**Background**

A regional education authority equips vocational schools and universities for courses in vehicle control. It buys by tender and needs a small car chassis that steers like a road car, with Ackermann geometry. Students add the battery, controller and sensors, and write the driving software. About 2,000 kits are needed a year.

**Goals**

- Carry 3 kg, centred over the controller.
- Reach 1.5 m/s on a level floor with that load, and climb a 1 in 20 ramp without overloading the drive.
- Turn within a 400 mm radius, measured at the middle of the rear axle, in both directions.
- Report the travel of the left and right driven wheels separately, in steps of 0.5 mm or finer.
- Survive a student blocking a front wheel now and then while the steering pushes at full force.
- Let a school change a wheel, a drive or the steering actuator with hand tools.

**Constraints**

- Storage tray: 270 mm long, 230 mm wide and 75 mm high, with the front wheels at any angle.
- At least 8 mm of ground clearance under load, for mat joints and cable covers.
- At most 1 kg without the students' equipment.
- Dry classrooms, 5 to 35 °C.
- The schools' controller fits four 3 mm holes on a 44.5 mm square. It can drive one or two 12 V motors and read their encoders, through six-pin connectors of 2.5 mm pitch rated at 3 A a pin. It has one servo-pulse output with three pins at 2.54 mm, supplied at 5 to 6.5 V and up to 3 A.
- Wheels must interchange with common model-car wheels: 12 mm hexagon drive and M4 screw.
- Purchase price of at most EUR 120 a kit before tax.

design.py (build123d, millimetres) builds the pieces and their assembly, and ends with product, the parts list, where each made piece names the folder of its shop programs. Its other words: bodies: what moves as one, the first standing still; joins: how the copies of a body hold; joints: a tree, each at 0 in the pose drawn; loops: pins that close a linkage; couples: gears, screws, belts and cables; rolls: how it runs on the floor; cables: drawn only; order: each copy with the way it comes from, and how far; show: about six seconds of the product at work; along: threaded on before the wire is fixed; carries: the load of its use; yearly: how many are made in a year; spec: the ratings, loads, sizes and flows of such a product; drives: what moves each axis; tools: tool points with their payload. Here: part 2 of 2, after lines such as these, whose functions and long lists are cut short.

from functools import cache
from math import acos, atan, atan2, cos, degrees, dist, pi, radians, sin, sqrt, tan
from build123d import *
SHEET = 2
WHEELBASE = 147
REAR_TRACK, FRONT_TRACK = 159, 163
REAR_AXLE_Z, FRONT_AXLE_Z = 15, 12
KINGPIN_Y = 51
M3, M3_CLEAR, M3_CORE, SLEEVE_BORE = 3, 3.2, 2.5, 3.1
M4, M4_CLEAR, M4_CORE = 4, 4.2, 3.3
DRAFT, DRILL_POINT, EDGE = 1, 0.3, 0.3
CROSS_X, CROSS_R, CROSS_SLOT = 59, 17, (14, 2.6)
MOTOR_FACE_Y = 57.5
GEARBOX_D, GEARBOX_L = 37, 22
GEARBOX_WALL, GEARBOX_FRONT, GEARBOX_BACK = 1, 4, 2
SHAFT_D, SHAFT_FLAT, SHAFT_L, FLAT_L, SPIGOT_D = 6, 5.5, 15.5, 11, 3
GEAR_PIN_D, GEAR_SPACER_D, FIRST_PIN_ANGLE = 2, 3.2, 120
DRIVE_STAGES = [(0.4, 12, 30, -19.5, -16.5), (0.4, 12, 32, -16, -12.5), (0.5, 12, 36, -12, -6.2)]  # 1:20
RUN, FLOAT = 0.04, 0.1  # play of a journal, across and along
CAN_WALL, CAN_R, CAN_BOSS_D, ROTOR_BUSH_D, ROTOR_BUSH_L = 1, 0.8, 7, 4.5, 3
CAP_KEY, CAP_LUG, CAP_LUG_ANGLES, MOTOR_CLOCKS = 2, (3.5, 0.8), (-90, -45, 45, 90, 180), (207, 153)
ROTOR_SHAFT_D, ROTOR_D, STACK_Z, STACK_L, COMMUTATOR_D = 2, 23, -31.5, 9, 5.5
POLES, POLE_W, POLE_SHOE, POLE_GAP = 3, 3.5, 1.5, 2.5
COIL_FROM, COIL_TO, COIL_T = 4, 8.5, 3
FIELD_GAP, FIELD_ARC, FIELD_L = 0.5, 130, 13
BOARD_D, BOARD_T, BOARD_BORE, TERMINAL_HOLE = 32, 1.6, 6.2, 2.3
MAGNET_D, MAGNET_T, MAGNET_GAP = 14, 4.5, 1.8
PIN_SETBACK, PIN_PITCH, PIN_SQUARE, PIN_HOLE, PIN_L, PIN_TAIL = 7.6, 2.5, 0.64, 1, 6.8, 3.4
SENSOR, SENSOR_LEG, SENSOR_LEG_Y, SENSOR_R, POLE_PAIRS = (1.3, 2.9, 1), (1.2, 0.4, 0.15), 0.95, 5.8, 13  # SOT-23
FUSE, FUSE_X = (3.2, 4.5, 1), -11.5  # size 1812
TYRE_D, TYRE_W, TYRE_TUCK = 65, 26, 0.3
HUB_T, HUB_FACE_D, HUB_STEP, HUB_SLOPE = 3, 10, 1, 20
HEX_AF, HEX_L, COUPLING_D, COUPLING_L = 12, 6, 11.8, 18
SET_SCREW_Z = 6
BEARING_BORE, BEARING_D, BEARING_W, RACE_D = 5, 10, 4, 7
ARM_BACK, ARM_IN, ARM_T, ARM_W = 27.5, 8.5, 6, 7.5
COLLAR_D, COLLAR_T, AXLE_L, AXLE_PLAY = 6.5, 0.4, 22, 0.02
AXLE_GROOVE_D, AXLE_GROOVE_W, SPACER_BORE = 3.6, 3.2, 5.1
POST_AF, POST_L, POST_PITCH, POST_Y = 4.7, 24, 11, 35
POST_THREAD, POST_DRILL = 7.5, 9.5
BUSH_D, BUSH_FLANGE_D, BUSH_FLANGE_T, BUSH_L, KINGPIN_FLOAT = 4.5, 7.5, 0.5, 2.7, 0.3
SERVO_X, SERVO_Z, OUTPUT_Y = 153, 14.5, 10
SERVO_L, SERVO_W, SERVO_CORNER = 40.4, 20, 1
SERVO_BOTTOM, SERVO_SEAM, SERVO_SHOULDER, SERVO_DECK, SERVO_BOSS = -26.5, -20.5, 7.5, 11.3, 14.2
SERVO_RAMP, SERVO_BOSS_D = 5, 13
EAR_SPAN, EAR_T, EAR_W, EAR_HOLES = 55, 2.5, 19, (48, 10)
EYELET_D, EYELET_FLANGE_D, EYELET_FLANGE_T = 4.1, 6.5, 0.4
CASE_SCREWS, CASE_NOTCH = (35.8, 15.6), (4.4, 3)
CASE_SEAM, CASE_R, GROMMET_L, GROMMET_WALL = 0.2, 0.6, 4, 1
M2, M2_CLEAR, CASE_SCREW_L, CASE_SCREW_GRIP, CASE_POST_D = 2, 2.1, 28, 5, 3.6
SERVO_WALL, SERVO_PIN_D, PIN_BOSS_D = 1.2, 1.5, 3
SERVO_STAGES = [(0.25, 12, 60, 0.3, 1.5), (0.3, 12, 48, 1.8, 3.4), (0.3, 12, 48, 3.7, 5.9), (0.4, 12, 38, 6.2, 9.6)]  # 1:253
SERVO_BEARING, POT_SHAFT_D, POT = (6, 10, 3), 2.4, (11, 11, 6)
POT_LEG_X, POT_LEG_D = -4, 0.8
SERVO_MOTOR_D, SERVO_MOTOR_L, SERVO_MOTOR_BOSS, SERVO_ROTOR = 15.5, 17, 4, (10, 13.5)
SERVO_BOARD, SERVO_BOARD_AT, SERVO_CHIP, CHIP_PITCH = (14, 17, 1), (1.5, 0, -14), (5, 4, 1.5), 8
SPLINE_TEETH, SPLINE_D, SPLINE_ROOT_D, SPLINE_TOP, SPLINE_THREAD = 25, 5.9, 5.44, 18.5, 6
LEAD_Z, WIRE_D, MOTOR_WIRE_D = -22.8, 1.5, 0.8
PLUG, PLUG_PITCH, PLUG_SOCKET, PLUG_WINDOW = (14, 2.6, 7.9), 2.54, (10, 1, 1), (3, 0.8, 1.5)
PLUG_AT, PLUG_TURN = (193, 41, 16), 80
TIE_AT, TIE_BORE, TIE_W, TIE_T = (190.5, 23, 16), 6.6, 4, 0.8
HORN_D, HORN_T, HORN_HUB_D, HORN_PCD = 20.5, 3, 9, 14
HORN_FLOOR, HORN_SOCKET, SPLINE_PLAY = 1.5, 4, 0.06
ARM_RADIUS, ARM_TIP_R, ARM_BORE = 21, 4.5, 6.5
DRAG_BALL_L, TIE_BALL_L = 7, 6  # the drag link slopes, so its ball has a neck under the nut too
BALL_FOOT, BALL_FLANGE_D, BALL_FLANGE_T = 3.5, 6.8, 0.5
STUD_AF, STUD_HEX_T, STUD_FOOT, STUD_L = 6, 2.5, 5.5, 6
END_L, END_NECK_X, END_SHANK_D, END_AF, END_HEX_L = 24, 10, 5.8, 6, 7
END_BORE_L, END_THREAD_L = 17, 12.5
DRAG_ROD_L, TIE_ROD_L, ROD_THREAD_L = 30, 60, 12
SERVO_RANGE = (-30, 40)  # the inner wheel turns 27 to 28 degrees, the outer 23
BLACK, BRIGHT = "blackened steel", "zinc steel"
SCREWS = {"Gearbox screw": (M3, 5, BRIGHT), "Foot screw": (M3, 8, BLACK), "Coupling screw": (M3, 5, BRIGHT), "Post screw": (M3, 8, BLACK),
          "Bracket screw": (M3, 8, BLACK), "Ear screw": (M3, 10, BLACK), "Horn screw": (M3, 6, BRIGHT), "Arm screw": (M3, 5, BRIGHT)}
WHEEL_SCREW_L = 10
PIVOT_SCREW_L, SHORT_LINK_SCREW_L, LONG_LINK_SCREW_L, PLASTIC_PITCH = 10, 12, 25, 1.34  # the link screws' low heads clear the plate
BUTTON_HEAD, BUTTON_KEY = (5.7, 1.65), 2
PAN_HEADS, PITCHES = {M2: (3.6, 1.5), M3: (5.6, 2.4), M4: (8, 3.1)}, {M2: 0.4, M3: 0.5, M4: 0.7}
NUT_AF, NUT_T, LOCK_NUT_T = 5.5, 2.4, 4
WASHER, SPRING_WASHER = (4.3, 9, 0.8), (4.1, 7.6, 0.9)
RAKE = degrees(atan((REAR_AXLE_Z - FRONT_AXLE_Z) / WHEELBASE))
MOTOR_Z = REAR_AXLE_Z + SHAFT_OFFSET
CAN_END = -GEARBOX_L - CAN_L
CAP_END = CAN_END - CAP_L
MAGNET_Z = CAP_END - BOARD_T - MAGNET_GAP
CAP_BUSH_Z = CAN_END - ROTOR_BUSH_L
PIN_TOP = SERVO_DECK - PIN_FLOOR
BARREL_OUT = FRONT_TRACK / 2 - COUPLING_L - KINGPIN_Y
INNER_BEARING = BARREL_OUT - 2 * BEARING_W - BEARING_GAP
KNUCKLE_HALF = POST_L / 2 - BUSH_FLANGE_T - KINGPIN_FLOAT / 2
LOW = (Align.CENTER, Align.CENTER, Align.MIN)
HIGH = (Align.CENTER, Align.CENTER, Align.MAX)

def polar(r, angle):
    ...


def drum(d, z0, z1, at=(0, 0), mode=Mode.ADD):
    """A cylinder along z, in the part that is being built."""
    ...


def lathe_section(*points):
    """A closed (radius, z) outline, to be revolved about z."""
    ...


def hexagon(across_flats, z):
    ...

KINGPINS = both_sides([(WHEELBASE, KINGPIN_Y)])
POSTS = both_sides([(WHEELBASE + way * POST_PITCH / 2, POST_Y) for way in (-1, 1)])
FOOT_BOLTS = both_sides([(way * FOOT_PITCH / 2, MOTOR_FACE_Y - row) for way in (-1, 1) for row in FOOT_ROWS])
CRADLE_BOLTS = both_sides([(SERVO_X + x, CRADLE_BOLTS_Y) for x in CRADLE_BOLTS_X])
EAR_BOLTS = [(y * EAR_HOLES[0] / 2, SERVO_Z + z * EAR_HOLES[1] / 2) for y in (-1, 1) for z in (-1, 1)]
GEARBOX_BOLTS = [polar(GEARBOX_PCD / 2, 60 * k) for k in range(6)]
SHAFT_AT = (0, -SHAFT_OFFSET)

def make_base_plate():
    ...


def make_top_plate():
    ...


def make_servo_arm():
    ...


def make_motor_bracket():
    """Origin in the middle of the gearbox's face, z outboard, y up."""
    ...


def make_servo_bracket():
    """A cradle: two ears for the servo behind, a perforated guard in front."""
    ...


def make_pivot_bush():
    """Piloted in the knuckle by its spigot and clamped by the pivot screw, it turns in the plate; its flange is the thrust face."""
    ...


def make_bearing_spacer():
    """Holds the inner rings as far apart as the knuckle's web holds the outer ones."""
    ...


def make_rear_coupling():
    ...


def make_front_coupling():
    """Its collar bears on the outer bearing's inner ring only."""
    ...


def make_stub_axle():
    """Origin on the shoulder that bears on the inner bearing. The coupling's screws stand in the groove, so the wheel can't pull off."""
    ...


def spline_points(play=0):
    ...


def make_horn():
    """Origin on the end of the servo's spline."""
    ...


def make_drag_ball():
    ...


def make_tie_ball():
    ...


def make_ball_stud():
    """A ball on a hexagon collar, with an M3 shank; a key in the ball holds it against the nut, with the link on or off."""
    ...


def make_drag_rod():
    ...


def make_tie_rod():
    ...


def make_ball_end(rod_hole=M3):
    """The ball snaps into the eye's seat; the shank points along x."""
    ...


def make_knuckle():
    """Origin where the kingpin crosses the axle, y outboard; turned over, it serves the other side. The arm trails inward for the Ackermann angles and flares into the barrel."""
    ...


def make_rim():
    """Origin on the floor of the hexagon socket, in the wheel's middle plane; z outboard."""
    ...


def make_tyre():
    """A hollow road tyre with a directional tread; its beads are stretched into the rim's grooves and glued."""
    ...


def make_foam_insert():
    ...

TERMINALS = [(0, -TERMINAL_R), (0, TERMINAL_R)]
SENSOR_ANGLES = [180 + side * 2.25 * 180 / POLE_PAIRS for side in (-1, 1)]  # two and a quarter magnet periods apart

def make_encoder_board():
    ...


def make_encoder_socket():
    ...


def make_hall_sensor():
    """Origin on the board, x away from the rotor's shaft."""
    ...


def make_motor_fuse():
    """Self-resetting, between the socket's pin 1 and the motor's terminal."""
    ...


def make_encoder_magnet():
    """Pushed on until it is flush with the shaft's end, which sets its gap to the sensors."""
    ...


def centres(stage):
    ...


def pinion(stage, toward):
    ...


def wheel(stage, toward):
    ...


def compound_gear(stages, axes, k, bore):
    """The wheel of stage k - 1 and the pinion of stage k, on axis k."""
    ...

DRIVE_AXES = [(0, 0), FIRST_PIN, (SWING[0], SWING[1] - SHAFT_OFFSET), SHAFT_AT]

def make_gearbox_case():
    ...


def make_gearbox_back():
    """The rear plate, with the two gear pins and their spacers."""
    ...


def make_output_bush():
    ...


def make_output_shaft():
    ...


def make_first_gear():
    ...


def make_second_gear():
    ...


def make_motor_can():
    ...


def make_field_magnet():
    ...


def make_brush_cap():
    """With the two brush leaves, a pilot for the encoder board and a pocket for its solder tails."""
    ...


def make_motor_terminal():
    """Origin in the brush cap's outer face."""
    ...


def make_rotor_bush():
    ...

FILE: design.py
def make_rotor():
    """Shaft, three-pole stack, commutator and pinion."""
    with BuildPart() as rotor:
        with BuildSketch(Plane.XY.offset(STACK_Z)):
            Circle(ROTOR_D / 2)
            Circle(ROTOR_D / 2 - POLE_SHOE, mode=Mode.SUBTRACT)
            with PolarLocations(ROTOR_D / 2, POLES, start_angle=180 / POLES):
                Rectangle(3 * POLE_SHOE, POLE_GAP, mode=Mode.SUBTRACT)
            with PolarLocations(0, POLES):
                Rectangle((ROTOR_D - POLE_SHOE) / 2, POLE_W, align=(Align.MIN, Align.CENTER))
            Circle(COIL_FROM - 2 * FLOAT)
        extrude(amount=STACK_L / 2, both=True)
        drum(ROTOR_SHAFT_D, MAGNET_Z - MAGNET_T, DRIVE_STAGES[0][4])
        chamfer(rotor.edges().group_by(Axis.Z)[0], EDGE)
        drum(ROTOR_BUSH_D - 0.5, STACK_Z, -GEARBOX_L - CAN_WALL - FLOAT)
        drum(COMMUTATOR_D, CAN_END + FLOAT, STACK_Z)
        pinion(DRIVE_STAGES[0], FIRST_PIN_ANGLE)
    return rotor.part


def make_rotor_coil():
    with BuildPart() as coil:
        with BuildSketch(Plane.YZ.offset(COIL_FROM)):
            RectangleRounded(POLE_W + 2 * COIL_T, STACK_L + 2 * COIL_T, COIL_T)
            Rectangle(POLE_W, STACK_L, mode=Mode.SUBTRACT)
        extrude(amount=COIL_TO - COIL_FROM)
    return coil.part


# ---------------------------------------------------------------- servo: origin on the output axis, under the ears

SERVO_MID, SERVO_END = centres(SERVO_STAGES[3]), centres(SERVO_STAGES[3]) + centres(SERVO_STAGES[0])
SERVO_AXES = [(SERVO_END, 0), (SERVO_MID, 0), (SERVO_END, 0), (SERVO_MID, 0), (0, 0)]
CASE_SCREW_AT = [(OUTPUT_Y + x * CASE_SCREWS[0] / 2, y * CASE_SCREWS[1] / 2) for x in (-1, 1) for y in (-1, 1)]
LEAD_X = OUTPUT_Y - SERVO_L / 2
GROMMET = (3 * WIRE_D + 2 * GROMMET_WALL, WIRE_D + 2 * GROMMET_WALL)
MOTOR_BACK = -SERVO_WALL - SERVO_MOTOR_L
ROTOR_Z = MOTOR_BACK + SERVO_MOTOR_L / 2


def case_outline(z, wall=0):
    """The case seen along the shaft; with wall, the room inside it, less the four screw posts."""
    with BuildSketch(Plane.XY.offset(z)) as outline:
        with Locations((OUTPUT_Y, 0)):
            RectangleRounded(SERVO_L - 2 * wall, SERVO_W - 2 * wall, SERVO_CORNER)
        if wall:
            with Locations(*CASE_SCREW_AT):
                Circle(CASE_POST_D / 2, mode=Mode.SUBTRACT)
    return outline.sketch


def deck_outline(wall):
    with BuildSketch(Plane.XY.offset(SERVO_SHOULDER - wall)) as outline:
        Circle(SERVO_W / 2 - wall)
        Rectangle(LEAD_X + SERVO_L - SERVO_CORNER - wall, SERVO_W - 2 * wall, align=(Align.MIN, Align.CENTER))
    return outline.sketch


def make_servo_top():
    with BuildPart() as top:
        for wall, mode in ((0, Mode.ADD), (SERVO_WALL, Mode.SUBTRACT)):
            with BuildPart(mode=mode) as shell:
                extrude(deck_outline(wall), SERVO_DECK - SERVO_SHOULDER)
                chamfer(shell.edges().filter_by(Axis.Y).group_by(Axis.Z)[-1], SERVO_RAMP, SERVO_DECK - SERVO_SHOULDER - CASE_SEAM, reference=shell.faces().sort_by(Axis.Z)[-1])
                extrude(case_outline(0, wall), SERVO_SHOULDER - wall)
        with BuildSketch():
            with Locations((OUTPUT_Y, 0)):
                RectangleRounded(EAR_SPAN, EAR_W, SERVO_CORNER)
                Rectangle(SERVO_L - SERVO_CORNER, SERVO_W, mode=Mode.SUBTRACT)
                with GridLocations(*EAR_HOLES, 2, 2):
                    Circle(M4_CLEAR / 2, mode=Mode.SUBTRACT)
        extrude(amount=EAR_T)
        drum(SERVO_BOSS_D, SERVO_DECK, SERVO_BOSS)
        drum(SERVO_BEARING[1], SERVO_DECK - SERVO_WALL, SERVO_DECK - SERVO_WALL + SERVO_BEARING[2], mode=Mode.SUBTRACT)
        drum(SERVO_BEARING[1] - 2, SERVO_DECK, SERVO_BOSS, mode=Mode.SUBTRACT)
        for k in (2, 3):
            drum(PIN_BOSS_D, SERVO_STAGES[k][4] + FLOAT, PIN_TOP, SERVO_AXES[k])
            drum(SERVO_PIN_D, SERVO_STAGES[k][4], PIN_TOP, SERVO_AXES[k], Mode.SUBTRACT)
        for at in CASE_SCREW_AT:
            drum(M2, 0, CASE_SCREW_GRIP, at, Mode.SUBTRACT)
    return top.part


def make_servo_middle():
    with BuildPart() as middle:
        extrude(case_outline(SERVO_SEAM), -SERVO_SEAM)
        chamfer([e for face in middle.faces().filter_by(Axis.Z) for e in face.edges()], CASE_SEAM)
        extrude(case_outline(SERVO_SEAM, SERVO_WALL), -SERVO_SEAM - SERVO_WALL, mode=Mode.SUBTRACT)
        drum(PIN_BOSS_D, 0, SERVO_STAGES[0][3] - FLOAT, SERVO_AXES[1])
        for d, at in ((POT_SHAFT_D + RUN, (0, 0)), (SERVO_PIN_D, SERVO_AXES[1]), (SERVO_MOTOR_BOSS, SERVO_AXES[0]), *[(M2_CLEAR, at) for at in CASE_SCREW_AT]):
            drum(d, SERVO_SEAM, SERVO_WALL, at, Mode.SUBTRACT)
    return middle.part


def make_servo_bottom():
    notch, depth = CASE_NOTCH
    with BuildPart() as bottom:
        extrude(case_outline(SERVO_BOTTOM), SERVO_SEAM - SERVO_BOTTOM)
        fillet(bottom.faces().sort_by(Axis.Z)[0].edges(), CASE_R)
        with Locations((OUTPUT_Y, 0, SERVO_SEAM)):
            Box(SERVO_L - 2 * SERVO_WALL, SERVO_W - 2 * notch - 2, SERVO_SEAM - SERVO_BOTTOM - SERVO_WALL, align=HIGH, mode=Mode.SUBTRACT)
            Box(SERVO_L - 2 * notch - 2, SERVO_W - 2 * SERVO_WALL, SERVO_SEAM - SERVO_BOTTOM - SERVO_WALL, align=HIGH, mode=Mode.SUBTRACT)
        with Locations(*[(*at, SERVO_BOTTOM) for at in CASE_SCREW_AT]):
            Box(notch + 0.4, notch + 0.2, depth, align=LOW, mode=Mode.SUBTRACT)
            Cylinder(M2_CLEAR / 2, SERVO_SEAM - SERVO_BOTTOM, align=LOW, mode=Mode.SUBTRACT)
        with Locations((LEAD_X, 0, LEAD_Z)):
            Box(GROMMET_L, *GROMMET, mode=Mode.SUBTRACT)
    return bottom.part


def make_servo_grommet():
    with BuildPart() as grommet:
        Box(GROMMET_L, *GROMMET)
        Box(GROMMET_L, 3 * (WIRE_D + FLOAT), WIRE_D + 2 * FLOAT, mode=Mode.SUBTRACT)
    return grommet.part


def make_servo_screw():
    return pan_screw(M2, CASE_SCREW_L)


def make_servo_output():
    """Output gear, spline with its M3, and the stub that turns the potentiometer."""
    with BuildPart() as output:
        wheel(SERVO_STAGES[3], 0)
        drum(SERVO_BEARING[0] + 1, SERVO_STAGES[3][4], SERVO_DECK - SERVO_WALL)
        drum(SERVO_BEARING[0], SERVO_STAGES[3][4], SERVO_BOSS)
        drum(POT_SHAFT_D + 1, FLOAT, SERVO_STAGES[3][3])
        drum(POT_SHAFT_D, -POT[2], FLOAT)
        with BuildSketch(Plane.XY.offset(SERVO_BOSS)):
            Polygon(*spline_points(), align=None)
        extrude(amount=SPLINE_TOP - SERVO_BOSS)
        lead = SPLINE_D / 2 - EDGE
        revolve(lathe_section((lead, SPLINE_TOP), (lead + 2 * EDGE, SPLINE_TOP - 2 * EDGE), (lead + 2 * EDGE, SPLINE_TOP)), Axis.Z, mode=Mode.SUBTRACT)
        drum(M3, SPLINE_TOP - SPLINE_THREAD, SPLINE_TOP, mode=Mode.SUBTRACT)
    return output.part


def make_servo_bearing():
    bore, outside, width = SERVO_BEARING
    with BuildPart() as bearing:
        drum(outside, 0, width)
        drum(bore + RUN, 0, width, mode=Mode.SUBTRACT)
    return bearing.part


def make_servo_first_gear():
    return compound_gear(SERVO_STAGES, SERVO_AXES, 1, SERVO_PIN_D)


def make_servo_second_gear():
    return compound_gear(SERVO_STAGES, SERVO_AXES, 2, SERVO_PIN_D)


def make_servo_third_gear():
    return compound_gear(SERVO_STAGES, SERVO_AXES, 3, SERVO_PIN_D)


def make_servo_middle_pin():
    with BuildPart() as pin:
        drum(SERVO_PIN_D, -SERVO_WALL, PIN_TOP)
    return pin.part


def make_servo_end_pin():
    """Its head carries the second gear over the motor's pinion."""
    seat = SERVO_STAGES[1][3] - RUN
    with BuildPart() as pin:
        drum(SERVO_PIN_D, seat, PIN_TOP)
        drum(SERVO_PIN_D + 1, seat - 0.2, seat)
    return pin.part


def make_servo_motor():
    with BuildPart() as motor:
        drum(SERVO_MOTOR_D, MOTOR_BACK, -SERVO_WALL)
        drum(SERVO_MOTOR_BOSS, -SERVO_WALL, 0)
        drum(SERVO_ROTOR[0] + FIELD_GAP, ROTOR_Z - SERVO_ROTOR[1] / 2 - FLOAT, ROTOR_Z + SERVO_ROTOR[1] / 2 + FLOAT, mode=Mode.SUBTRACT)
        drum(SERVO_PIN_D + RUN, MOTOR_BACK, 0, mode=Mode.SUBTRACT)
    return motor.part


def make_servo_rotor():
    with BuildPart() as rotor:
        drum(SERVO_ROTOR[0], ROTOR_Z - SERVO_ROTOR[1] / 2, ROTOR_Z + SERVO_ROTOR[1] / 2)
        drum(SERVO_PIN_D, MOTOR_BACK, SERVO_STAGES[0][4])
        pinion(SERVO_STAGES[0], 180)
    return rotor.part


def make_servo_potentiometer():
    with BuildPart() as pot:
        with Locations((0, 0, -SERVO_WALL)):
            Box(*POT, align=HIGH)
        drum(POT_SHAFT_D + RUN, -POT[2] - FLOAT, 0, mode=Mode.SUBTRACT)
        for k in (-1, 0, 1):
            drum(POT_LEG_D, SERVO_BOARD_AT[2], -SERVO_WALL - POT[2], (POT_LEG_X, k * PIN_PITCH))
    return pot.part


def make_servo_board():
    """Controller and H bridge on its upper side."""
    with BuildPart() as board:
        Box(*SERVO_BOARD, align=HIGH)
        with GridLocations(0, CHIP_PITCH, 1, 2):
            Box(*SERVO_CHIP, align=LOW)
    return board.part


def make_servo_plug():
    """The lead enters at the origin."""
    with BuildPart() as plug:
        Box(*PLUG, align=(Align.MIN, Align.CENTER, Align.CENTER))
        for z in (-PLUG_PITCH, 0, PLUG_PITCH):
            with Locations((PLUG[0], 0, z)):
                Box(*PLUG_SOCKET, mode=Mode.SUBTRACT)
            with Locations((PLUG[0] / 2, -PLUG[1] / 2, z)):
                Box(*PLUG_WINDOW, mode=Mode.SUBTRACT)
    return plug.part


def make_cable_tie():
    with BuildPart() as tie:
        with BuildSketch(Plane.XZ):
            RectangleRounded(TIE_BORE + 2 * TIE_T, TIE_BORE + 2 * TIE_T, TIE_BORE / 3 + TIE_T)
            RectangleRounded(TIE_BORE, TIE_BORE, TIE_BORE / 3, mode=Mode.SUBTRACT)
        extrude(amount=TIE_W / 2, both=True)
    return tie.part


# ---------------------------------------------------------------- standard parts

@cache
def pan_screw(d, length):
    """ISO 7045, cross recess."""
    head_d, head_h = PAN_HEADS[d]
    with BuildPart() as part:
        drum(head_d, 0, head_h)
        fillet(part.edges().group_by(Axis.Z)[-1], head_h / 2)
        drum(d, -length, 0)
        chamfer(part.edges().group_by(Axis.Z)[0], 0.12 * d)
        for plane in (Plane.XZ, Plane.YZ):
            with BuildSketch(plane):
                Polygon((-0.2 * d, 0.3 * head_h), (0.2 * d, 0.3 * head_h), (0.5 * d, head_h), (-0.5 * d, head_h), align=None)
            extrude(amount=0.12 * d, both=True, mode=Mode.SUBTRACT)
    return part.part


def button_screw(length):
    """M3, with the head of ISO 7380."""
    head_d, head_h = BUTTON_HEAD
    with BuildPart() as part:
        drum(head_d, 0, head_h)
        fillet(part.edges().group_by(Axis.Z)[-1], head_h - EDGE)
        drum(M3, -length, 0)
        chamfer(part.edges().group_by(Axis.Z)[0], EDGE)
        extrude(hexagon(BUTTON_KEY, head_h), -BUTTON_KEY / 2, mode=Mode.SUBTRACT)
    return part.part


def make_nut(height=NUT_T):
    """ISO 4032, or ISO 10511 with its nylon collar."""
    flat, corner = NUT_AF / 2, NUT_AF / sqrt(3) + 0.05
    with BuildPart() as nut:
        extrude(hexagon(NUT_AF, 0), NUT_T)
        revolve(lathe_section((0, 0), (flat - 0.05, 0), (corner, EDGE), (corner, NUT_T - EDGE), (flat - 0.05, NUT_T), (0, NUT_T)), Axis.Z, mode=Mode.INTERSECT)
        if height > NUT_T:
            drum(NUT_AF - EDGE, NUT_T, height)
            fillet(nut.edges().group_by(Axis.Z)[-1], 2 * EDGE)
        drum(M3, 0, height, mode=Mode.SUBTRACT)
    return nut.part


def make_post():
    with BuildPart() as post:
        extrude(hexagon(POST_AF, 0), POST_L)
        for end, way in ((0, 1), (POST_L, -1)):
            revolve(lathe_section((0, end), (M3 / 2, end), (M3 / 2, end + way * POST_THREAD), (M3_CORE / 2, end + way * POST_THREAD),
                                  (M3_CORE / 2, end + way * POST_DRILL), (0, end + way * (POST_DRILL + DRILL_POINT * M3_CORE))), Axis.Z, mode=Mode.SUBTRACT)
    return post.part


def make_ear_eyelet():
    """Fills the servo ear's hole and carries the nut's load through to the bracket."""
    with BuildPart() as eyelet:
        drum(EYELET_D, 0, EAR_T)
        chamfer(eyelet.edges().group_by(Axis.Z)[0], EDGE / 2)
        drum(EYELET_FLANGE_D, EAR_T, EAR_T + EYELET_FLANGE_T)
        drum(SLEEVE_BORE, 0, EAR_T + EYELET_FLANGE_T, mode=Mode.SUBTRACT)
    return eyelet.part


def ring(bore, outside, width):
    # A washer, a spring washer pressed flat, or one ring of a shielded ball bearing
    with BuildPart() as part:
        drum(outside, 0, width)
        drum(bore, 0, width, mode=Mode.SUBTRACT)
    return part.part


# ---------------------------------------------------------------- places

# The front axle lies 3 mm nearer the plate than the rear one, so the nose stands a little high.
CAR = Pos(0, 0, TYRE_D / 2) * Rot(0, -RAKE, 0) * Pos(0, 0, -REAR_AXLE_Z)
FLIP = Rot(180, 0, 0)
SIDES = {"right": -1, "left": 1}


def frame(origin, x_dir, z_dir):
    return CAR * Plane(origin, x_dir, z_dir).location


def outboard(side, x, y, z):
    """z outboard on that side, y up."""
    return frame((x, side * y, z), (-side, 0, 0), (0, side, 0))


def point(place, *at):
    return list((place * Pos(*at or (0, 0, 0))).position)


def way(place, *along):
    return [a - b for a, b in zip(point(place, *along), point(place))]


def aimed(start, goal, stud):
    """A ball end at start, its shank toward goal, its eye as square to the stud as the link allows."""
    along, axis = (goal.position - start.position).normalized(), Vector(way(stud, 0, 0, 1))
    return Plane(start.position, along, axis - along * axis.dot(along)).location


MOTORS = [outboard(side, 0, MOTOR_FACE_Y, MOTOR_Z) for side in SIDES.values()]
CANS = [motor * Rot(0, 0, clock) for motor, clock in zip(MOTORS, MOTOR_CLOCKS)]
BOARDS = [can * Pos(0, 0, CAP_END) * FLIP for can in CANS]
KNUCKLES = [CAR * Pos(x, y, FRONT_AXLE_Z) for x, y in KINGPINS]
AXLES = [outboard(side, WHEELBASE, KINGPIN_Y, FRONT_AXLE_Z) for side in SIDES.values()]
HUBS = [outboard(side, x, track / 2, z) for x, track, z in ((0, REAR_TRACK, REAR_AXLE_Z), (WHEELBASE, FRONT_TRACK, FRONT_AXLE_Z)) for side in SIDES.values()]
COUPLINGS = [hub * Pos(0, 0, -COUPLING_L) for hub in HUBS]
SET_SCREWS = [place * Pos(0, 0, SET_SCREW_Z) * Rot(turn, 0, 0) * Pos(0, 0, reach + SCREWS["Coupling screw"][1])
              for place, reaches in zip(COUPLINGS, 2 * [(SHAFT_FLAT - SHAFT_D / 2, (SHAFT_D - AXLE_PLAY) / 2)] + 2 * [2 * [AXLE_GROOVE_D / 2]])
              for turn, reach in zip((-90, 90), reaches)]
BUSHES = [knuckle * turn * Pos(0, 0, KNUCKLE_HALF) for knuckle in KNUCKLES for turn in (Location(), FLIP)]
BEARINGS = [axle * Pos(0, 0, z) for axle in AXLES for z in (INNER_BEARING, BARREL_OUT - BEARING_W)]
SERVO = frame((SERVO_X, OUTPUT_Y, SERVO_Z), (0, -1, 0), (-1, 0, 0))
HORN = SERVO * Pos(0, 0, SPLINE_TOP)
ARM = HORN * Pos(0, 0, HORN_FLOOR)
EARS = [frame((SERVO_X, y, z), (0, 0, 1), (1, 0, 0)) for y, z in EAR_BOLTS]
STUD = ARM * Pos(0, ARM_RADIUS, SHEET + STUD_FOOT)
EYES = [knuckle * Pos(-ARM_BACK, -side * ARM_IN, 0) for knuckle, side in zip(KNUCKLES, SIDES.values())]
DRAG_BALL = EYES[0] * Pos(0, 0, ARM_T / 2 + BALL_FOOT)
TIE_BALLS = [eye * FLIP * Pos(0, 0, ARM_T / 2 + BALL_FOOT) for eye in EYES]
LINKS = [(STUD, DRAG_BALL), tuple(TIE_BALLS)]
ENDS = [aimed(a, b, a) for pair in LINKS for a, b in (pair, pair[::-1])]
RODS = [end * Pos((b.position - a.position).length / 2, 0, 0) for end, (a, b) in zip(ENDS[::2], LINKS)]

if __name__ == "__main__":
    knuckle, bracket, top_plate, post, bush, axle = make_knuckle(), make_motor_bracket(), make_top_plate(), make_post(), make_pivot_bush(), make_stub_axle()
    rim, tyre, foam, rear_coupling, front_coupling = make_rim(), make_tyre(), make_foam_insert(), make_rear_coupling(), make_front_coupling()
    case, back, out_bush, shaft, first, second = make_gearbox_case(), make_gearbox_back(), make_output_bush(), make_output_shaft(), make_first_gear(), make_second_gear()
    can, field, cap, rotor_bush, rotor, coil = make_motor_can(), make_field_magnet(), make_brush_cap(), make_rotor_bush(), make_rotor(), make_rotor_coil()
    board, socket, magnet, tie_ball, ball_end = make_encoder_board(), make_encoder_socket(), make_encoder_magnet(), make_tie_ball(), make_ball_end()
    nut, lock_nut, washer, spring_washer = make_nut(), make_nut(LOCK_NUT_T), ring(*WASHER), ring(*SPRING_WASHER)
    inner_ring, outer_ring = ring(BEARING_BORE, RACE_D, BEARING_W), ring(RACE_D + RUN, BEARING_D, BEARING_W)
    terminal, spacer, eyelet = make_motor_terminal(), make_bearing_spacer(), make_ear_eyelet()
    sensor, fuse = make_hall_sensor(), make_motor_fuse()
    screw = {name: pan_screw(d, length) for name, (d, length, _) in SCREWS.items()}
    wheel_screw, pivot_screw = pan_screw(M4, WHEEL_SCREW_L), pan_screw(M3, PIVOT_SCREW_L)
    assembly = Compound(children=[
        CAR * make_base_plate(),  # Base plate-1
        *[motor * bracket for motor in MOTORS],  # Motor bracket
        *[CAR * Pos(*at, -2 * SHEET) * FLIP * screw["Foot screw"] for at in FOOT_BOLTS],  # Foot screw
        *[CAR * Pos(*at, 0) * nut for at in FOOT_BOLTS],  # Foot nut
        *[motor * Pos(*at, SHEET) * screw["Gearbox screw"] for motor in MOTORS for at in GEARBOX_BOLTS],  # Gearbox screw
        *[motor * case for motor in MOTORS],  # Gearbox case
        *[motor * back for motor in MOTORS],  # Gearbox back
        *[motor * Pos(*SHAFT_AT) * out_bush for motor in MOTORS],  # Output bush
        *[motor * Pos(*SHAFT_AT) * shaft for motor in MOTORS],  # Output shaft
        *[motor * Pos(*DRIVE_AXES[1]) * first for motor in MOTORS],  # First gear
        *[motor * Pos(*DRIVE_AXES[2]) * second for motor in MOTORS],  # Second gear
        *[place * can for place in CANS],  # Motor can
        *[place * Pos(0, 0, STACK_Z) * Rot(0, 0, turn - FIELD_ARC / 2) * field for place in CANS for turn in (0, 180)],  # Field magnet
        *[place * cap for place in CANS],  # Brush cap
        *[place * Pos(*at, CAP_END) * terminal for place in CANS for at in TERMINALS],  # Motor terminal
        *[motor * Pos(0, 0, z) * rotor_bush for motor in MOTORS for z in (-GEARBOX_L - CAN_WALL, CAP_BUSH_Z)],  # Rotor bush
        *[motor * rotor for motor in MOTORS],  # Rotor
        *[motor * Pos(0, 0, STACK_Z) * Rot(0, 0, 360 * k / POLES) * coil for motor in MOTORS for k in range(POLES)],  # Rotor coil
        *[place * board for place in BOARDS],  # Encoder board
        *[place * Pos(0, 0, BOARD_T) * socket for place in BOARDS],  # Encoder socket
        *[place * Pos(*polar(SENSOR_R, angle), BOARD_T) * Rot(0, 0, angle) * sensor for place in BOARDS for angle in SENSOR_ANGLES],  # Hall sensor
        *[place * Pos(FUSE_X, 0, BOARD_T) * fuse for place in BOARDS],  # Motor fuse
        *[motor * Pos(0, 0, MAGNET_Z) * magnet for motor in MOTORS],  # Encoder magnet
        *[place * rear_coupling for place in COUPLINGS[:2]],  # Rear coupling
        *[place * front_coupling for place in COUPLINGS[2:]],  # Front coupling
        *[place * screw["Coupling screw"] for place in SET_SCREWS],  # Coupling screw
        *[hub * rim for hub in HUBS],  # Rim
        *[hub * turn * tyre for hub, turn in zip(HUBS, 2 * [FLIP, Location()])],  # Tyre
        *[hub * foam for hub in HUBS],  # Foam insert
        *[hub * Pos(0, 0, HUB_T) * washer for hub in HUBS],  # Wheel washer
        *[hub * Pos(0, 0, HUB_T + WASHER[2]) * spring_washer for hub in HUBS],  # Spring washer
        *[hub * Pos(0, 0, HUB_T + WASHER[2] + SPRING_WASHER[2]) * wheel_screw for hub in HUBS],  # Wheel screw
        *[CAR * Pos(*at, 0) * post for at in POSTS],  # Post
        *[CAR * Pos(*at, z) * turn * screw["Post screw"] for z, turn in ((-SHEET, FLIP), (POST_L + SHEET, Location())) for at in POSTS],  # Post screw
        *[CAR * Pos(*at, POST_L) * Rot(0, 0, turn) * top_plate for at, turn in zip(KINGPINS, (180, 0))],  # Top plate
        *[place * turn * knuckle for place, turn in zip(KNUCKLES, (FLIP, Location()))],  # Knuckle
        *[place * bush for place in BUSHES],  # Pivot bush
        *[place * Pos(0, 0, BUSH_FLANGE_T + BUSH_L) * pivot_screw for place in BUSHES],  # Pivot screw
        *[place * outer_ring for place in BEARINGS],  # Bearing outer ring
        *[place * inner_ring for place in BEARINGS],  # Bearing inner ring
        *[place * Pos(0, 0, BEARING_W) * spacer for place in BEARINGS[::2]],  # Bearing spacer
        *[place * axle for place in BEARINGS[::2]],  # Stub axle
        CAR * Pos(SERVO_X, 0, 0) * make_servo_bracket(),  # Servo bracket-1
        *[CAR * Pos(*at, -SHEET) * FLIP * screw["Bracket screw"] for at in CRADLE_BOLTS],  # Bracket screw
        *[CAR * Pos(*at, SHEET) * nut for at in CRADLE_BOLTS],  # Bracket nut
        *[ear * Pos(0, 0, SHEET) * screw["Ear screw"] for ear in EARS],  # Ear screw
        *[ear * FLIP * eyelet for ear in EARS],  # Ear eyelet
        *[ear * Pos(0, 0, -EAR_T - EYELET_FLANGE_T) * FLIP * lock_nut for ear in EARS],  # Ear nut
        SERVO * make_servo_top(),  # Servo top-1
        SERVO * make_servo_middle(),  # Servo middle-1
        SERVO * make_servo_bottom(),  # Servo bottom-1
        *[SERVO * Pos(*at, SERVO_BOTTOM + CASE_NOTCH[1]) * FLIP * make_servo_screw() for at in CASE_SCREW_AT],  # Servo screw
        SERVO * Pos(LEAD_X, 0, LEAD_Z) * make_servo_grommet(),  # Servo grommet-1
        SERVO * make_servo_output(),  # Servo output-1
        SERVO * Pos(0, 0, SERVO_DECK - SERVO_WALL) * make_servo_bearing(),  # Servo bearing-1
        SERVO * Pos(*SERVO_AXES[1]) * make_servo_first_gear(),  # Servo first gear-1
        SERVO * Pos(*SERVO_AXES[2]) * make_servo_second_gear(),  # Servo second gear-1
        SERVO * Pos(*SERVO_AXES[3]) * make_servo_third_gear(),  # Servo third gear-1
        SERVO * Pos(*SERVO_AXES[1]) * make_servo_middle_pin(),  # Servo middle pin-1
        SERVO * Pos(*SERVO_AXES[2]) * make_servo_end_pin(),  # Servo end pin-1
        SERVO * Pos(*SERVO_AXES[0]) * make_servo_motor(),  # Servo motor-1
        SERVO * Pos(*SERVO_AXES[0]) * make_servo_rotor(),  # Servo rotor-1
        SERVO * make_servo_potentiometer(),  # Servo potentiometer-1
        SERVO * Pos(*SERVO_BOARD_AT) * make_servo_board(),  # Servo board-1
        CAR * Pos(*PLUG_AT) * Rot(0, 0, PLUG_TURN) * make_servo_plug(),  # Servo plug-1
        CAR * Pos(*TIE_AT) * make_cable_tie(),  # Cable tie-1
        HORN * make_horn(),  # Horn-1
        ARM * screw["Horn screw"],  # Horn screw-1
        ARM * make_servo_arm(),  # Servo arm-1
        *[ARM * Pos(side * HORN_PCD / 2, 0, SHEET) * screw["Arm screw"] for side in (-1, 1)],  # Arm screw
        STUD * make_ball_stud(),  # Ball stud-1
        ARM * Pos(0, ARM_RADIUS, 0) * FLIP * nut,  # Stud nut-1
        DRAG_BALL * make_drag_ball(),  # Drag ball-1
        *[place * tie_ball for place in TIE_BALLS],  # Tie ball
        *[place * ball_end for place in ENDS],  # Ball end
        RODS[0] * make_drag_rod(),  # Drag rod-1
        RODS[1] * make_tie_rod(),  # Tie rod-1
        TIE_BALLS[0] * Pos(0, 0, TIE_BALL_L - BALL_FOOT) * button_screw(LONG_LINK_SCREW_L),  # Long link screw-1
        TIE_BALLS[1] * Pos(0, 0, TIE_BALL_L - BALL_FOOT) * button_screw(SHORT_LINK_SCREW_L),  # Short link screw-1
        DRAG_BALL * Pos(0, 0, DRAG_BALL_L - BALL_FOOT) * lock_nut,  # Link nut-1
    ])

# ---------------------------------------------------------------- product


def copies(name, *numbers):
    return [f"{name}-{n}" for n in numbers]


def nth(k, counts):
    """The copies that belong to the k-th of several like groups; counts: how many of each piece one group has."""
    return [f"{name}-{k * count + n + 1}" for name, count in counts.items() for n in range(count)]


def made(name, material, finish):
    return {name: {"folder": name.lower().replace(" ", "_"), "material": material, "finish": finish}}


def unit(bought, parts):
    return {name: {"bought": bought, "material": material, "finish": finish, "grams": grams} for name, (material, finish, grams) in parts.items()}


def thread(male, d, start, end):
    return {"male": male, "d": d, "pitch": PITCHES[d], "from": list(start), "to": list(end)}


def forming_screw(kind, reach, pitch, finish):
    return {"bought": kind, "material": "steel", "finish": finish, "threads": [{**thread(True, M3, (0, 0, 0), (0, 0, -reach)), "pitch": -pitch}]}


def hinge(name, on, place, axis, **more):
    return {"name": name, "type": "hinge", "on": on, "moves": name, "at": point(place), "axis": axis, **more}


def put(names, source=None, travel=30):
    return {"put": [names] if isinstance(names, str) else names, **({"from": source, "travel": travel} if source else {})}


UP, DOWN, FORE, AFT, LEFT = [way(CAR, *v) for v in ((0, 0, 1), (0, 0, -1), (1, 0, 0), (-1, 0, 0), (0, 1, 0))]
ALUMINIUM = "aluminium 5052-H32"
GEARMOTOR = unit("brushed gearmotor 12 V 4 W, 37 mm spur gearbox 1:20, 550 rpm, 3.2 A stalled", {
    "Gearbox case": ("steel", "#b4b2ae paint", 45), "Gearbox back": ("steel", "#6c7c7a paint", 16), "Output bush": ("sintered bronze", "bronze", 2.5),
    "Output shaft": ("steel", "steel", 17), "First gear": ("steel", "steel", 3), "Second gear": ("steel", "steel", 4.5),
    "Motor can": ("steel", "#d4d8dc paint", 24), "Field magnet": ("ferrite", "dark grey paint", 8), "Brush cap": ("PA6-GF30", "black plastic", 4),
    "Motor terminal": ("brass", "tin", 0.05), "Rotor bush": ("sintered bronze", "bronze", 0.3), "Rotor": ("steel", "steel", 18), "Rotor coil": ("copper", "copper", 2.5)})
GEARMOTOR["Gearbox case"]["threads"] = [thread(False, M3, (*at, 0), (*at, -GEARBOX_FRONT)) for at in GEARBOX_BOLTS]
SERVO_UNIT = unit("digital standard servo 4.8 to 7.4 V, 1.96 N m, metal gears, 2 A stalled", {
    "Servo top": ("PA6-GF30", "#2c2c2e plastic", 4), "Servo middle": ("PA6-GF30", "#2c2c2e plastic", 5), "Servo bottom": ("PA6-GF30", "#2c2c2e plastic", 2.5),
    "Servo screw": ("steel", BLACK, 0.7), "Servo grommet": ("rubber", "black rubber", 0.1), "Servo output": ("steel", "steel", 7.4), "Servo bearing": ("steel", "steel", 1),
    "Servo first gear": ("steel", "steel", 1.8), "Servo second gear": ("steel", "steel", 2.2), "Servo third gear": ("steel", "steel", 3.2),
    "Servo middle pin": ("steel", "steel", 0.2), "Servo end pin": ("steel", "steel", 0.1), "Servo motor": ("steel", "zinc steel", 15), "Servo rotor": ("copper", "copper", 8),
    "Servo potentiometer": ("PBT-GF30", "green plastic", 2.2), "Servo board": ("FR4", "green plastic", 2)})
SERVO_UNIT["Servo output"]["threads"] = [thread(False, M3, (0, 0, SPLINE_TOP), (0, 0, SPLINE_TOP - SPLINE_THREAD))]
SERVO_UNIT["Servo top"]["threads"] = [thread(False, M2, (*at, 0), (*at, CASE_SCREW_GRIP)) for at in CASE_SCREW_AT]
SERVO_UNIT["Servo screw"]["threads"] = [thread(True, M2, (0, 0, 4 * M2 - CASE_SCREW_L), (0, 0, -CASE_SCREW_L))]
MOTOR_PARTS = {**dict.fromkeys(GEARMOTOR, 1), "Field magnet": 2, "Motor terminal": 2, "Rotor bush": 2, "Rotor coil": POLES}
WHEEL_SCREW = unit(f"pan head screw M{M4}x{WHEEL_SCREW_L} with captive spring and plain washers, DIN 6900", {
    "Wheel screw": ("steel", BRIGHT, 1.8), "Spring washer": ("spring steel", BRIGHT, 0.2), "Wheel washer": ("steel", BRIGHT, 0.3)})
WHEEL_SCREW["Wheel screw"]["threads"] = [thread(True, M4, (0, 0, -WASHER[2] - SPRING_WASHER[2]), (0, 0, -WHEEL_SCREW_L))]
WHEEL_PARTS = {"Rim": 1, "Tyre": 1, "Foam insert": 1, **dict.fromkeys(WHEEL_SCREW, 1), "Coupling screw": 2}

pieces = {
    **made("Base plate", ALUMINIUM, "anodised aluminium"), **made("Top plate", ALUMINIUM, "anodised aluminium"), **made("Servo arm", ALUMINIUM, "aluminium"),
    **made("Servo bracket", ALUMINIUM, "black anodised"), **made("Motor bracket", "steel DC01", "black paint"),
    **made("Bearing spacer", "brass C360", "brass"), **made("Pivot bush", "brass C360", "brass"), **made("Drag ball", "brass C360", "brass"), **made("Ball stud", "brass C360", "brass"),
    **made("Tie ball", "brass C360", "brass"), **made("Rear coupling", "brass C360", "brass"), **made("Front coupling", "brass C360", "brass"),
    **made("Stub axle", "stainless steel 303", "stainless steel"), **made("Horn", "aluminium 6061-T6", "anodised aluminium"),
    **made("Drag rod", "stainless steel 304", "stainless steel"), **made("Tie rod", "stainless steel 304", "stainless steel"),
    **made("Ball end", "acetal (POM)", "black plastic"), **made("Knuckle", "PA6-GF30", "#303032 plastic"),
    **made("Rim", "ABS", "#343438 plastic"), **made("Tyre", "rubber NR", "black rubber"), **made("Foam insert", "foam", "grey foam"),
    **made("Encoder board", "FR4", "green plastic"),
    **GEARMOTOR, **SERVO_UNIT, **WHEEL_SCREW,
    **unit("ball bearing MR105ZZ 5x10x4", {"Bearing outer ring": ("steel", "steel", 0.8), "Bearing inner ring": ("steel", "steel", 0.4)}),
    **unit("JST XH socket S6B-XH-A-1, 6 pins, side entry, 3 A", {"Encoder socket": ("PA6", "white plastic", 0.8)}),
    **unit("push-on encoder ring magnet, rubber-bonded ferrite, 13 pole pairs", {"Encoder magnet": ("rubber NBR", "#303032 plastic", 2.5)}),
    **unit("Hall latch, SOT-23", {"Hall sensor": ("FR4", "black plastic", 0.01)}),
    **unit("self-resetting fuse, size 1812, holds 0.75 A, trips at 1.5 A, 24 V", {"Motor fuse": ("FR4", "black plastic", 0.05)}),
    **unit("servo plug, 3 pins at 2.54 mm", {"Servo plug": ("PA6", "black plastic", 1)}),
    **unit("cable tie", {"Cable tie": ("PA6", "white plastic", 0.2)}),
    **unit(f"brass hexagon standoff M{M3}x{POST_L}, tapped at both ends", {"Post": ("brass", "brass", 3)}),
    **unit("flanged brass eyelet for servo ears, M3", {"Ear eyelet": ("brass", "brass", 0.2)}),
    **{name: {"bought": f"ISO7045 M{d}x{length}", "finish": finish} for name, (d, length, finish) in SCREWS.items()},
    **{name: {"bought": "ISO4032 M3", "finish": BLACK} for name in ("Stud nut", "Foot nut", "Bracket nut")},
    "Ear nut": {"bought": "ISO10511 M3", "finish": BLACK},
    "Pivot screw": forming_screw(f"thread-forming screw for plastics {M3}x{PIVOT_SCREW_L}, pan head, cross recess", PIVOT_SCREW_L, PLASTIC_PITCH, BLACK),
    "Short link screw": forming_screw(f"thread-forming screw for plastics {M3}x{SHORT_LINK_SCREW_L}, button head, hexagon socket", SHORT_LINK_SCREW_L, PLASTIC_PITCH, BLACK),
    "Long link screw": forming_screw(f"thread-rolling screw M{M3}x{LONG_LINK_SCREW_L}, DIN 7500, button head, hexagon socket", TIE_BALL_L + ARM_T, PITCHES[M3], BRIGHT),
    "Link nut": {"bought": "ISO10511 M3", "finish": BRIGHT}}
# The long link screw rolls its M3 thread in the knuckle's arm, and takes a lock nut beyond it.
pieces["Long link screw"]["threads"].append(thread(True, M3, (0, 0, -TIE_BALL_L - ARM_T), (0, 0, -LONG_LINK_SCREW_L)))
pieces["Post"]["threads"] = [thread(False, M3, (0, 0, end), (0, 0, abs(end - POST_THREAD))) for end in (0, POST_L)]
pieces["Ball end"]["threads"] = [thread(False, M3, (END_L, 0, 0), (END_L - END_THREAD_L, 0, 0))]
for name, length in (("Drag rod", DRAG_ROD_L), ("Tie rod", TIE_ROD_L)):
    pieces[name]["threads"] = [thread(True, M3, (end * length / 2, 0, 0), (end * (length / 2 - ROD_THREAD_L), 0, 0)) for end in (-1, 1)]

bodies = {"chassis": ["Base plate-1"],
          "steering": ["Servo output-1", "Horn-1", "Horn screw-1", "Servo arm-1", "Arm screw-1", "Arm screw-2", "Ball stud-1", "Stud nut-1"],
          "drag link": ["Drag rod-1", "Ball end-1", "Ball end-2"], "tie rod": ["Tie rod-1", "Ball end-3", "Ball end-4"]}
joints = [hinge("steering", "chassis", SERVO, AFT, range=list(SERVO_RANGE))]  # the controller's limits; the bare servo turns 180 degrees
joins, couples, drives = [], [], []


def gear_train(output, output_copy, members, stages, place, axes, axis):
    """Hinges and couples from a unit's output back to its rotor; members: (body, its copies), the rotor's first."""
    chain = [*members, (output, [output_copy])]
    for k in reversed(range(len(members))):
        (name, own), (driver, other) = chain[k], chain[k + 1]
        bodies[name] = own
        joints.append(hinge(name, "chassis", place * Pos(*axes[k], stages[k][3]), axis))
        couples.append({"follows": name, "drive": driver, "ratio": -stages[k][2] / stages[k][1], "between": [own[0], other[0]]})


gear_train("steering", "Servo output-1", [(name.lower(), [f"{name}-1"]) for name in ("Servo rotor", "Servo first gear", "Servo second gear", "Servo third gear")], SERVO_STAGES, SERVO, SERVO_AXES, AFT)
drives.append({"joint": "steering", "by": ["Servo motor-1", "Servo rotor-1"], "rated": 1.5, "peak": 1.96, "speed": 430})
for k, (side, sign) in enumerate(SIDES.items()):
    n, rear, front, kingpin, knuckle = k + 1, f"{side} rear wheel", f"{side} front wheel", f"{side} kingpin", f"Knuckle-{k + 1}"
    bodies[rear] = nth(k, {**WHEEL_PARTS, "Output shaft": 1, "Rear coupling": 1})
    bodies[front] = nth(k + 2, WHEEL_PARTS) + nth(k, {"Stub axle": 1, "Front coupling": 1, "Bearing inner ring": 2, "Bearing spacer": 1})
    bodies[kingpin] = [knuckle, *nth(k, {"Pivot bush": 2, "Pivot screw": 2, "Bearing outer ring": 2}),
                       *(["Drag ball-1", "Tie ball-1", "Long link screw-1", "Link nut-1"], ["Tie ball-2", "Short link screw-1"])[k]]
    joints += [hinge(rear, "chassis", HUBS[k], LEFT), hinge(kingpin, "chassis", KNUCKLES[k], UP), hinge(front, kingpin, BEARINGS[2 * k + 1], LEFT)]
    gear_train(rear, f"Output shaft-{n}", [(f"{side} rotor", nth(k, {"Rotor": 1, "Rotor coil": POLES, "Encoder magnet": 1})), (f"{side} first gear", [f"First gear-{n}"]),
                                           (f"{side} second gear", [f"Second gear-{n}"])], DRIVE_STAGES, MOTORS[k], DRIVE_AXES, LEFT)
    drives.append({"joint": rear, "by": [f"Motor can-{n}", f"Rotor-{n}"], "rated": 0.065, "peak": 0.3, "speed": 3300})
    joins += [[f"Encoder socket-{n}", f"Encoder board-{n}", "solder"], [f"Encoder magnet-{n}", f"Rotor-{n}", "press"],
              *[[chip, f"Encoder board-{n}", "solder"] for chip in nth(k, {"Hall sensor": 2, "Motor fuse": 1})],
              *[[f"Encoder board-{n}", tab, "solder"] for tab in nth(k, {"Motor terminal": 2})],
              *[[ring_copy, knuckle, "press"] for ring_copy in nth(k, {"Bearing outer ring": 2})]]
joins += [[f"Tyre-{n}", f"Rim-{n}", "glue"] for n in (1, 2, 3, 4)]
joints += [{"name": "drag link", "type": "ball", "on": "steering", "moves": "drag link", "at": point(STUD), "axis": way(ENDS[0], 1, 0, 0)},
           {"name": "tie rod", "type": "ball", "on": "right kingpin", "moves": "tie rod", "at": point(TIE_BALLS[0]), "axis": LEFT}]


def coupling_screws(k):
    return [put(f"Coupling screw-{2 * k + 1}", UP, 12), put(f"Coupling screw-{2 * k + 2}", DOWN, 12)]


def knuckle_group(k, sign):
    out, inward, rings = [0, sign, 0], [0, -sign, 0], {"Bearing outer ring": 1, "Bearing inner ring": 1}
    return {"group": f"knuckle {k + 1}", "steps": [put(f"Knuckle-{k + 1}"), put(nth(2 * k, rings), inward), put(f"Stub axle-{k + 1}", inward), put(f"Bearing spacer-{k + 1}", out),
                                                    put(nth(2 * k + 1, rings), out), put(f"Front coupling-{k + 1}", out), *coupling_screws(k + 2)]}


def snap_in(ball_copy, end):
    return put(ball_copy, way(ENDS[end], 0, 0, -1), 12)


def screw_on(end):
    return put(f"Ball end-{end + 1}", way(ENDS[end], -1, 0, 0), 15)


# An open spanner holds the ear nuts while the bracket is off the plate. The top plates settle on the kingpins before the posts' upper screws are tightened.
# On the finished car each link screw swings clear of the plate's edge at its wheel's outer lock.
order = [put("Base plate-1"),
         {"group": "servo", "steps": [put("Servo bracket-1"), put(nth(0, {**dict.fromkeys(SERVO_UNIT, 1), "Servo screw": 4}), UP, 40), put(copies("Ear eyelet", 1, 2, 3, 4), AFT, 10),
                                      put(copies("Ear screw", 1, 2, 3, 4), FORE, 14), put(copies("Ear nut", 1, 2, 3, 4), AFT, 10)]},
         put("@servo", UP), put(copies("Bracket screw", 1, 2, 3, 4), DOWN), put(copies("Bracket nut", 1, 2, 3, 4), UP),
         put(copies("Post", 1, 2, 3, 4), UP), put(copies("Post screw", 1, 2, 3, 4), DOWN), put(copies("Pivot bush", 2, 4), UP),
         knuckle_group(0, -1), knuckle_group(1, 1),
         {"group": "front axle", "steps": [put("Tie rod-1"), screw_on(2), screw_on(3), snap_in("Tie ball-1", 2), snap_in("Tie ball-2", 3), put("@knuckle 1", UP), put("@knuckle 2", UP),
                                           put(["Long link screw-1", "Short link screw-1"], DOWN)]},
         put("@front axle", UP, 45), put(copies("Pivot screw", 2, 4), DOWN), put(copies("Pivot bush", 1, 3), UP), put(copies("Top plate", 1, 2), UP),
         put(copies("Pivot screw", 1, 3), UP), put(copies("Post screw", 5, 6, 7, 8), UP),
         {"group": "steering arm", "steps": [put("Servo arm-1"), put("Ball stud-1", AFT), put("Stud nut-1", FORE)]},
         {"group": "drag link", "steps": [put("Drag rod-1"), screw_on(0), screw_on(1), snap_in("Drag ball-1", 1), snap_in("@steering arm", 0)]},
         {"put": ["Horn-1"], "path": [way(CAR, -HORN_SOCKET - 1, 0, 0), way(CAR, 0, 0, 30)]},
         put("@drag link", UP, 45), put("Horn screw-1", AFT), put(copies("Arm screw", 1, 2), AFT), put("Link nut-1", UP)]
for k, (side, sign) in enumerate(SIDES.items()):
    n, out, inward = k + 1, [0, sign, 0], [0, -sign, 0]
    # The sensors and the fuse are soldered on first. The socket is soldered from the board's open back; then the board goes on the motor, whose terminals are soldered from the front.
    order += [{"group": f"{side} encoder", "steps": [put(f"Encoder board-{n}"), put(nth(k, {"Hall sensor": 2, "Motor fuse": 1}), inward), put(f"Encoder socket-{n}", inward)]},
              {"group": f"{side} drive", "steps": [put(nth(k, MOTOR_PARTS)), put(f"@{side} encoder", inward), put(f"Encoder magnet-{n}", inward),
                                                   put(f"Motor bracket-{n}", out, 60), put(nth(k, {"Gearbox screw": 6}), out), put(f"Rear coupling-{n}", out), *coupling_screws(k)]},
              put(f"@{side} drive", out, 70), put(copies("Foot nut", n, n + 2), AFT), put(copies("Foot nut", n + 4, n + 6), FORE), put(copies("Foot screw", n, n + 2, n + 4, n + 6), DOWN)]
for k, sign in enumerate(2 * list(SIDES.values())):
    n, out = k + 1, [0, sign, 0]
    order += [{"group": f"wheel {n}", "steps": [put(f"Rim-{n}"), {"put": [f"Foam insert-{n}"], "in_place": "opened"}, {"put": [f"Tyre-{n}"], "in_place": "opened"}]},
              put(f"@wheel {n}", out, 40), put(nth(k, dict.fromkeys(WHEEL_SCREW, 1)), out)]
order += [put("Servo plug-1", UP), {"put": ["Cable tie-1"], "in_place": "tied"}]

# Supply: the kit has no battery, controller or switch; its wiring ends at three connectors.
# Two loose six-core cables, packed in the box, lead from the encoder sockets to the controller.
# 12 V (three-cell pack, 11 to 16 V): each motor takes 0.36 A rated and 3.2 A stalled, at pins 1 and 6 of its encoder socket,
# from the controller's H bridge. The fuse on the encoder board holds 0.75 A and trips from 1.5 A.
# 5 V, 20 mA: each encoder, at pins 2 and 5 of that socket; channels A and B leave at pins 3 and 4 for a counter's inputs.
# 5 to 6.5 V, 2 A stalled: the servo, through its 300 mm lead (brown ground, red plus, orange pulse), wound twice round the guard and tied.
LEAD = [(168, 13, 14.5), (172, 13.5, 14.5), (175.8, 18, 14.5), (175.8, 22, 14.5), (178, 26.5, 12), (182.6, 25, 9), (182.8, 18, 9), (182.8, 0, 12), (182.8, -18, 15.5),
        (184, -24, 15.5), (189, -27, 15.5), (194, -25, 15.5), (195.5, -19, 15.5), (191, -1, 15.5), (189.5, 11, 16), (189.5, 23, 16), (190, 33, 16), (186, 38, 16), (182, 34, 16), (181, 22, 16),
        (181, 0, 16), (181, -19, 15.5), (183, -26, 15.5), (190, -29.5, 15.5), (196, -27.5, 15.5), (199, -21, 15.5), (197, 1, 15.5), (193, 14, 16), (191.5, 23, 16), (192, 33, 16), PLUG_AT]
cables = [{"d": WIRE_D, "finish": colour, "through": [["chassis", point(CAR, x, y, z + step * WIRE_D)] for x, y, z in LEAD]}
          for step, colour in ((1, "#ffa028 plastic"), (0, "#e8381e plastic"), (-1, "#6a3a24 plastic"))]
MOTOR_WIRE = [(7, 3, -15), (7, 3, -18), (9.5, 3, -21), (12.5, 3, -21), (15, 3, MOTOR_BACK)]  # from the servo's board to its motor
cables += [{"d": MOTOR_WIRE_D, "finish": colour, "through": [["chassis", point(SERVO, x, side * y, z)] for x, y, z in MOTOR_WIRE]} for side, colour in ((1, "red plastic"), (-1, "black plastic"))]

product = {
    "name": "Mini Ackermann car chassis",
    "yearly": 2000,
    "pieces": pieces,
    "bodies": bodies,
    "joins": joins,
    "joints": joints,
    "loops": [{"between": ["drag link", "right kingpin"], "type": "ball", "at": point(DRAG_BALL), "axis": UP},
              {"between": ["tie rod", "left kingpin"], "type": "ball", "at": point(TIE_BALLS[1]), "axis": UP}],
    "couples": couples,
    "drives": drives,
    "tools": [{"on": "Base plate-1", "at": point(CAR, CROSS_X, 0, 0), "payload_kg": 3}],
    "rolls": {"along": [1, 0, 0], "wheels": [[f"{side} {end} wheel", f"Tyre-{2 * i + k + 1}"] for i, end in enumerate(("rear", "front")) for k, side in enumerate(SIDES)]},
    "cables": cables,
    "order": order,
    "show": [{"move": {"roll": 200}, "seconds": 1.5}, {"move": {"steering": SERVO_RANGE[1]}, "seconds": 0.8}, {"move": {"steering": SERVO_RANGE[0]}, "seconds": 1.4},
             {"move": {"steering": 0}, "seconds": 0.8}, {"move": {"roll": 0}, "seconds": 1.5}],
    "carries": [{"on": ["Base plate-1"], "newtons": 30}],
    "spec": {"size": [240.5, 191, 65], "grams": 870, "volts": 12},
}
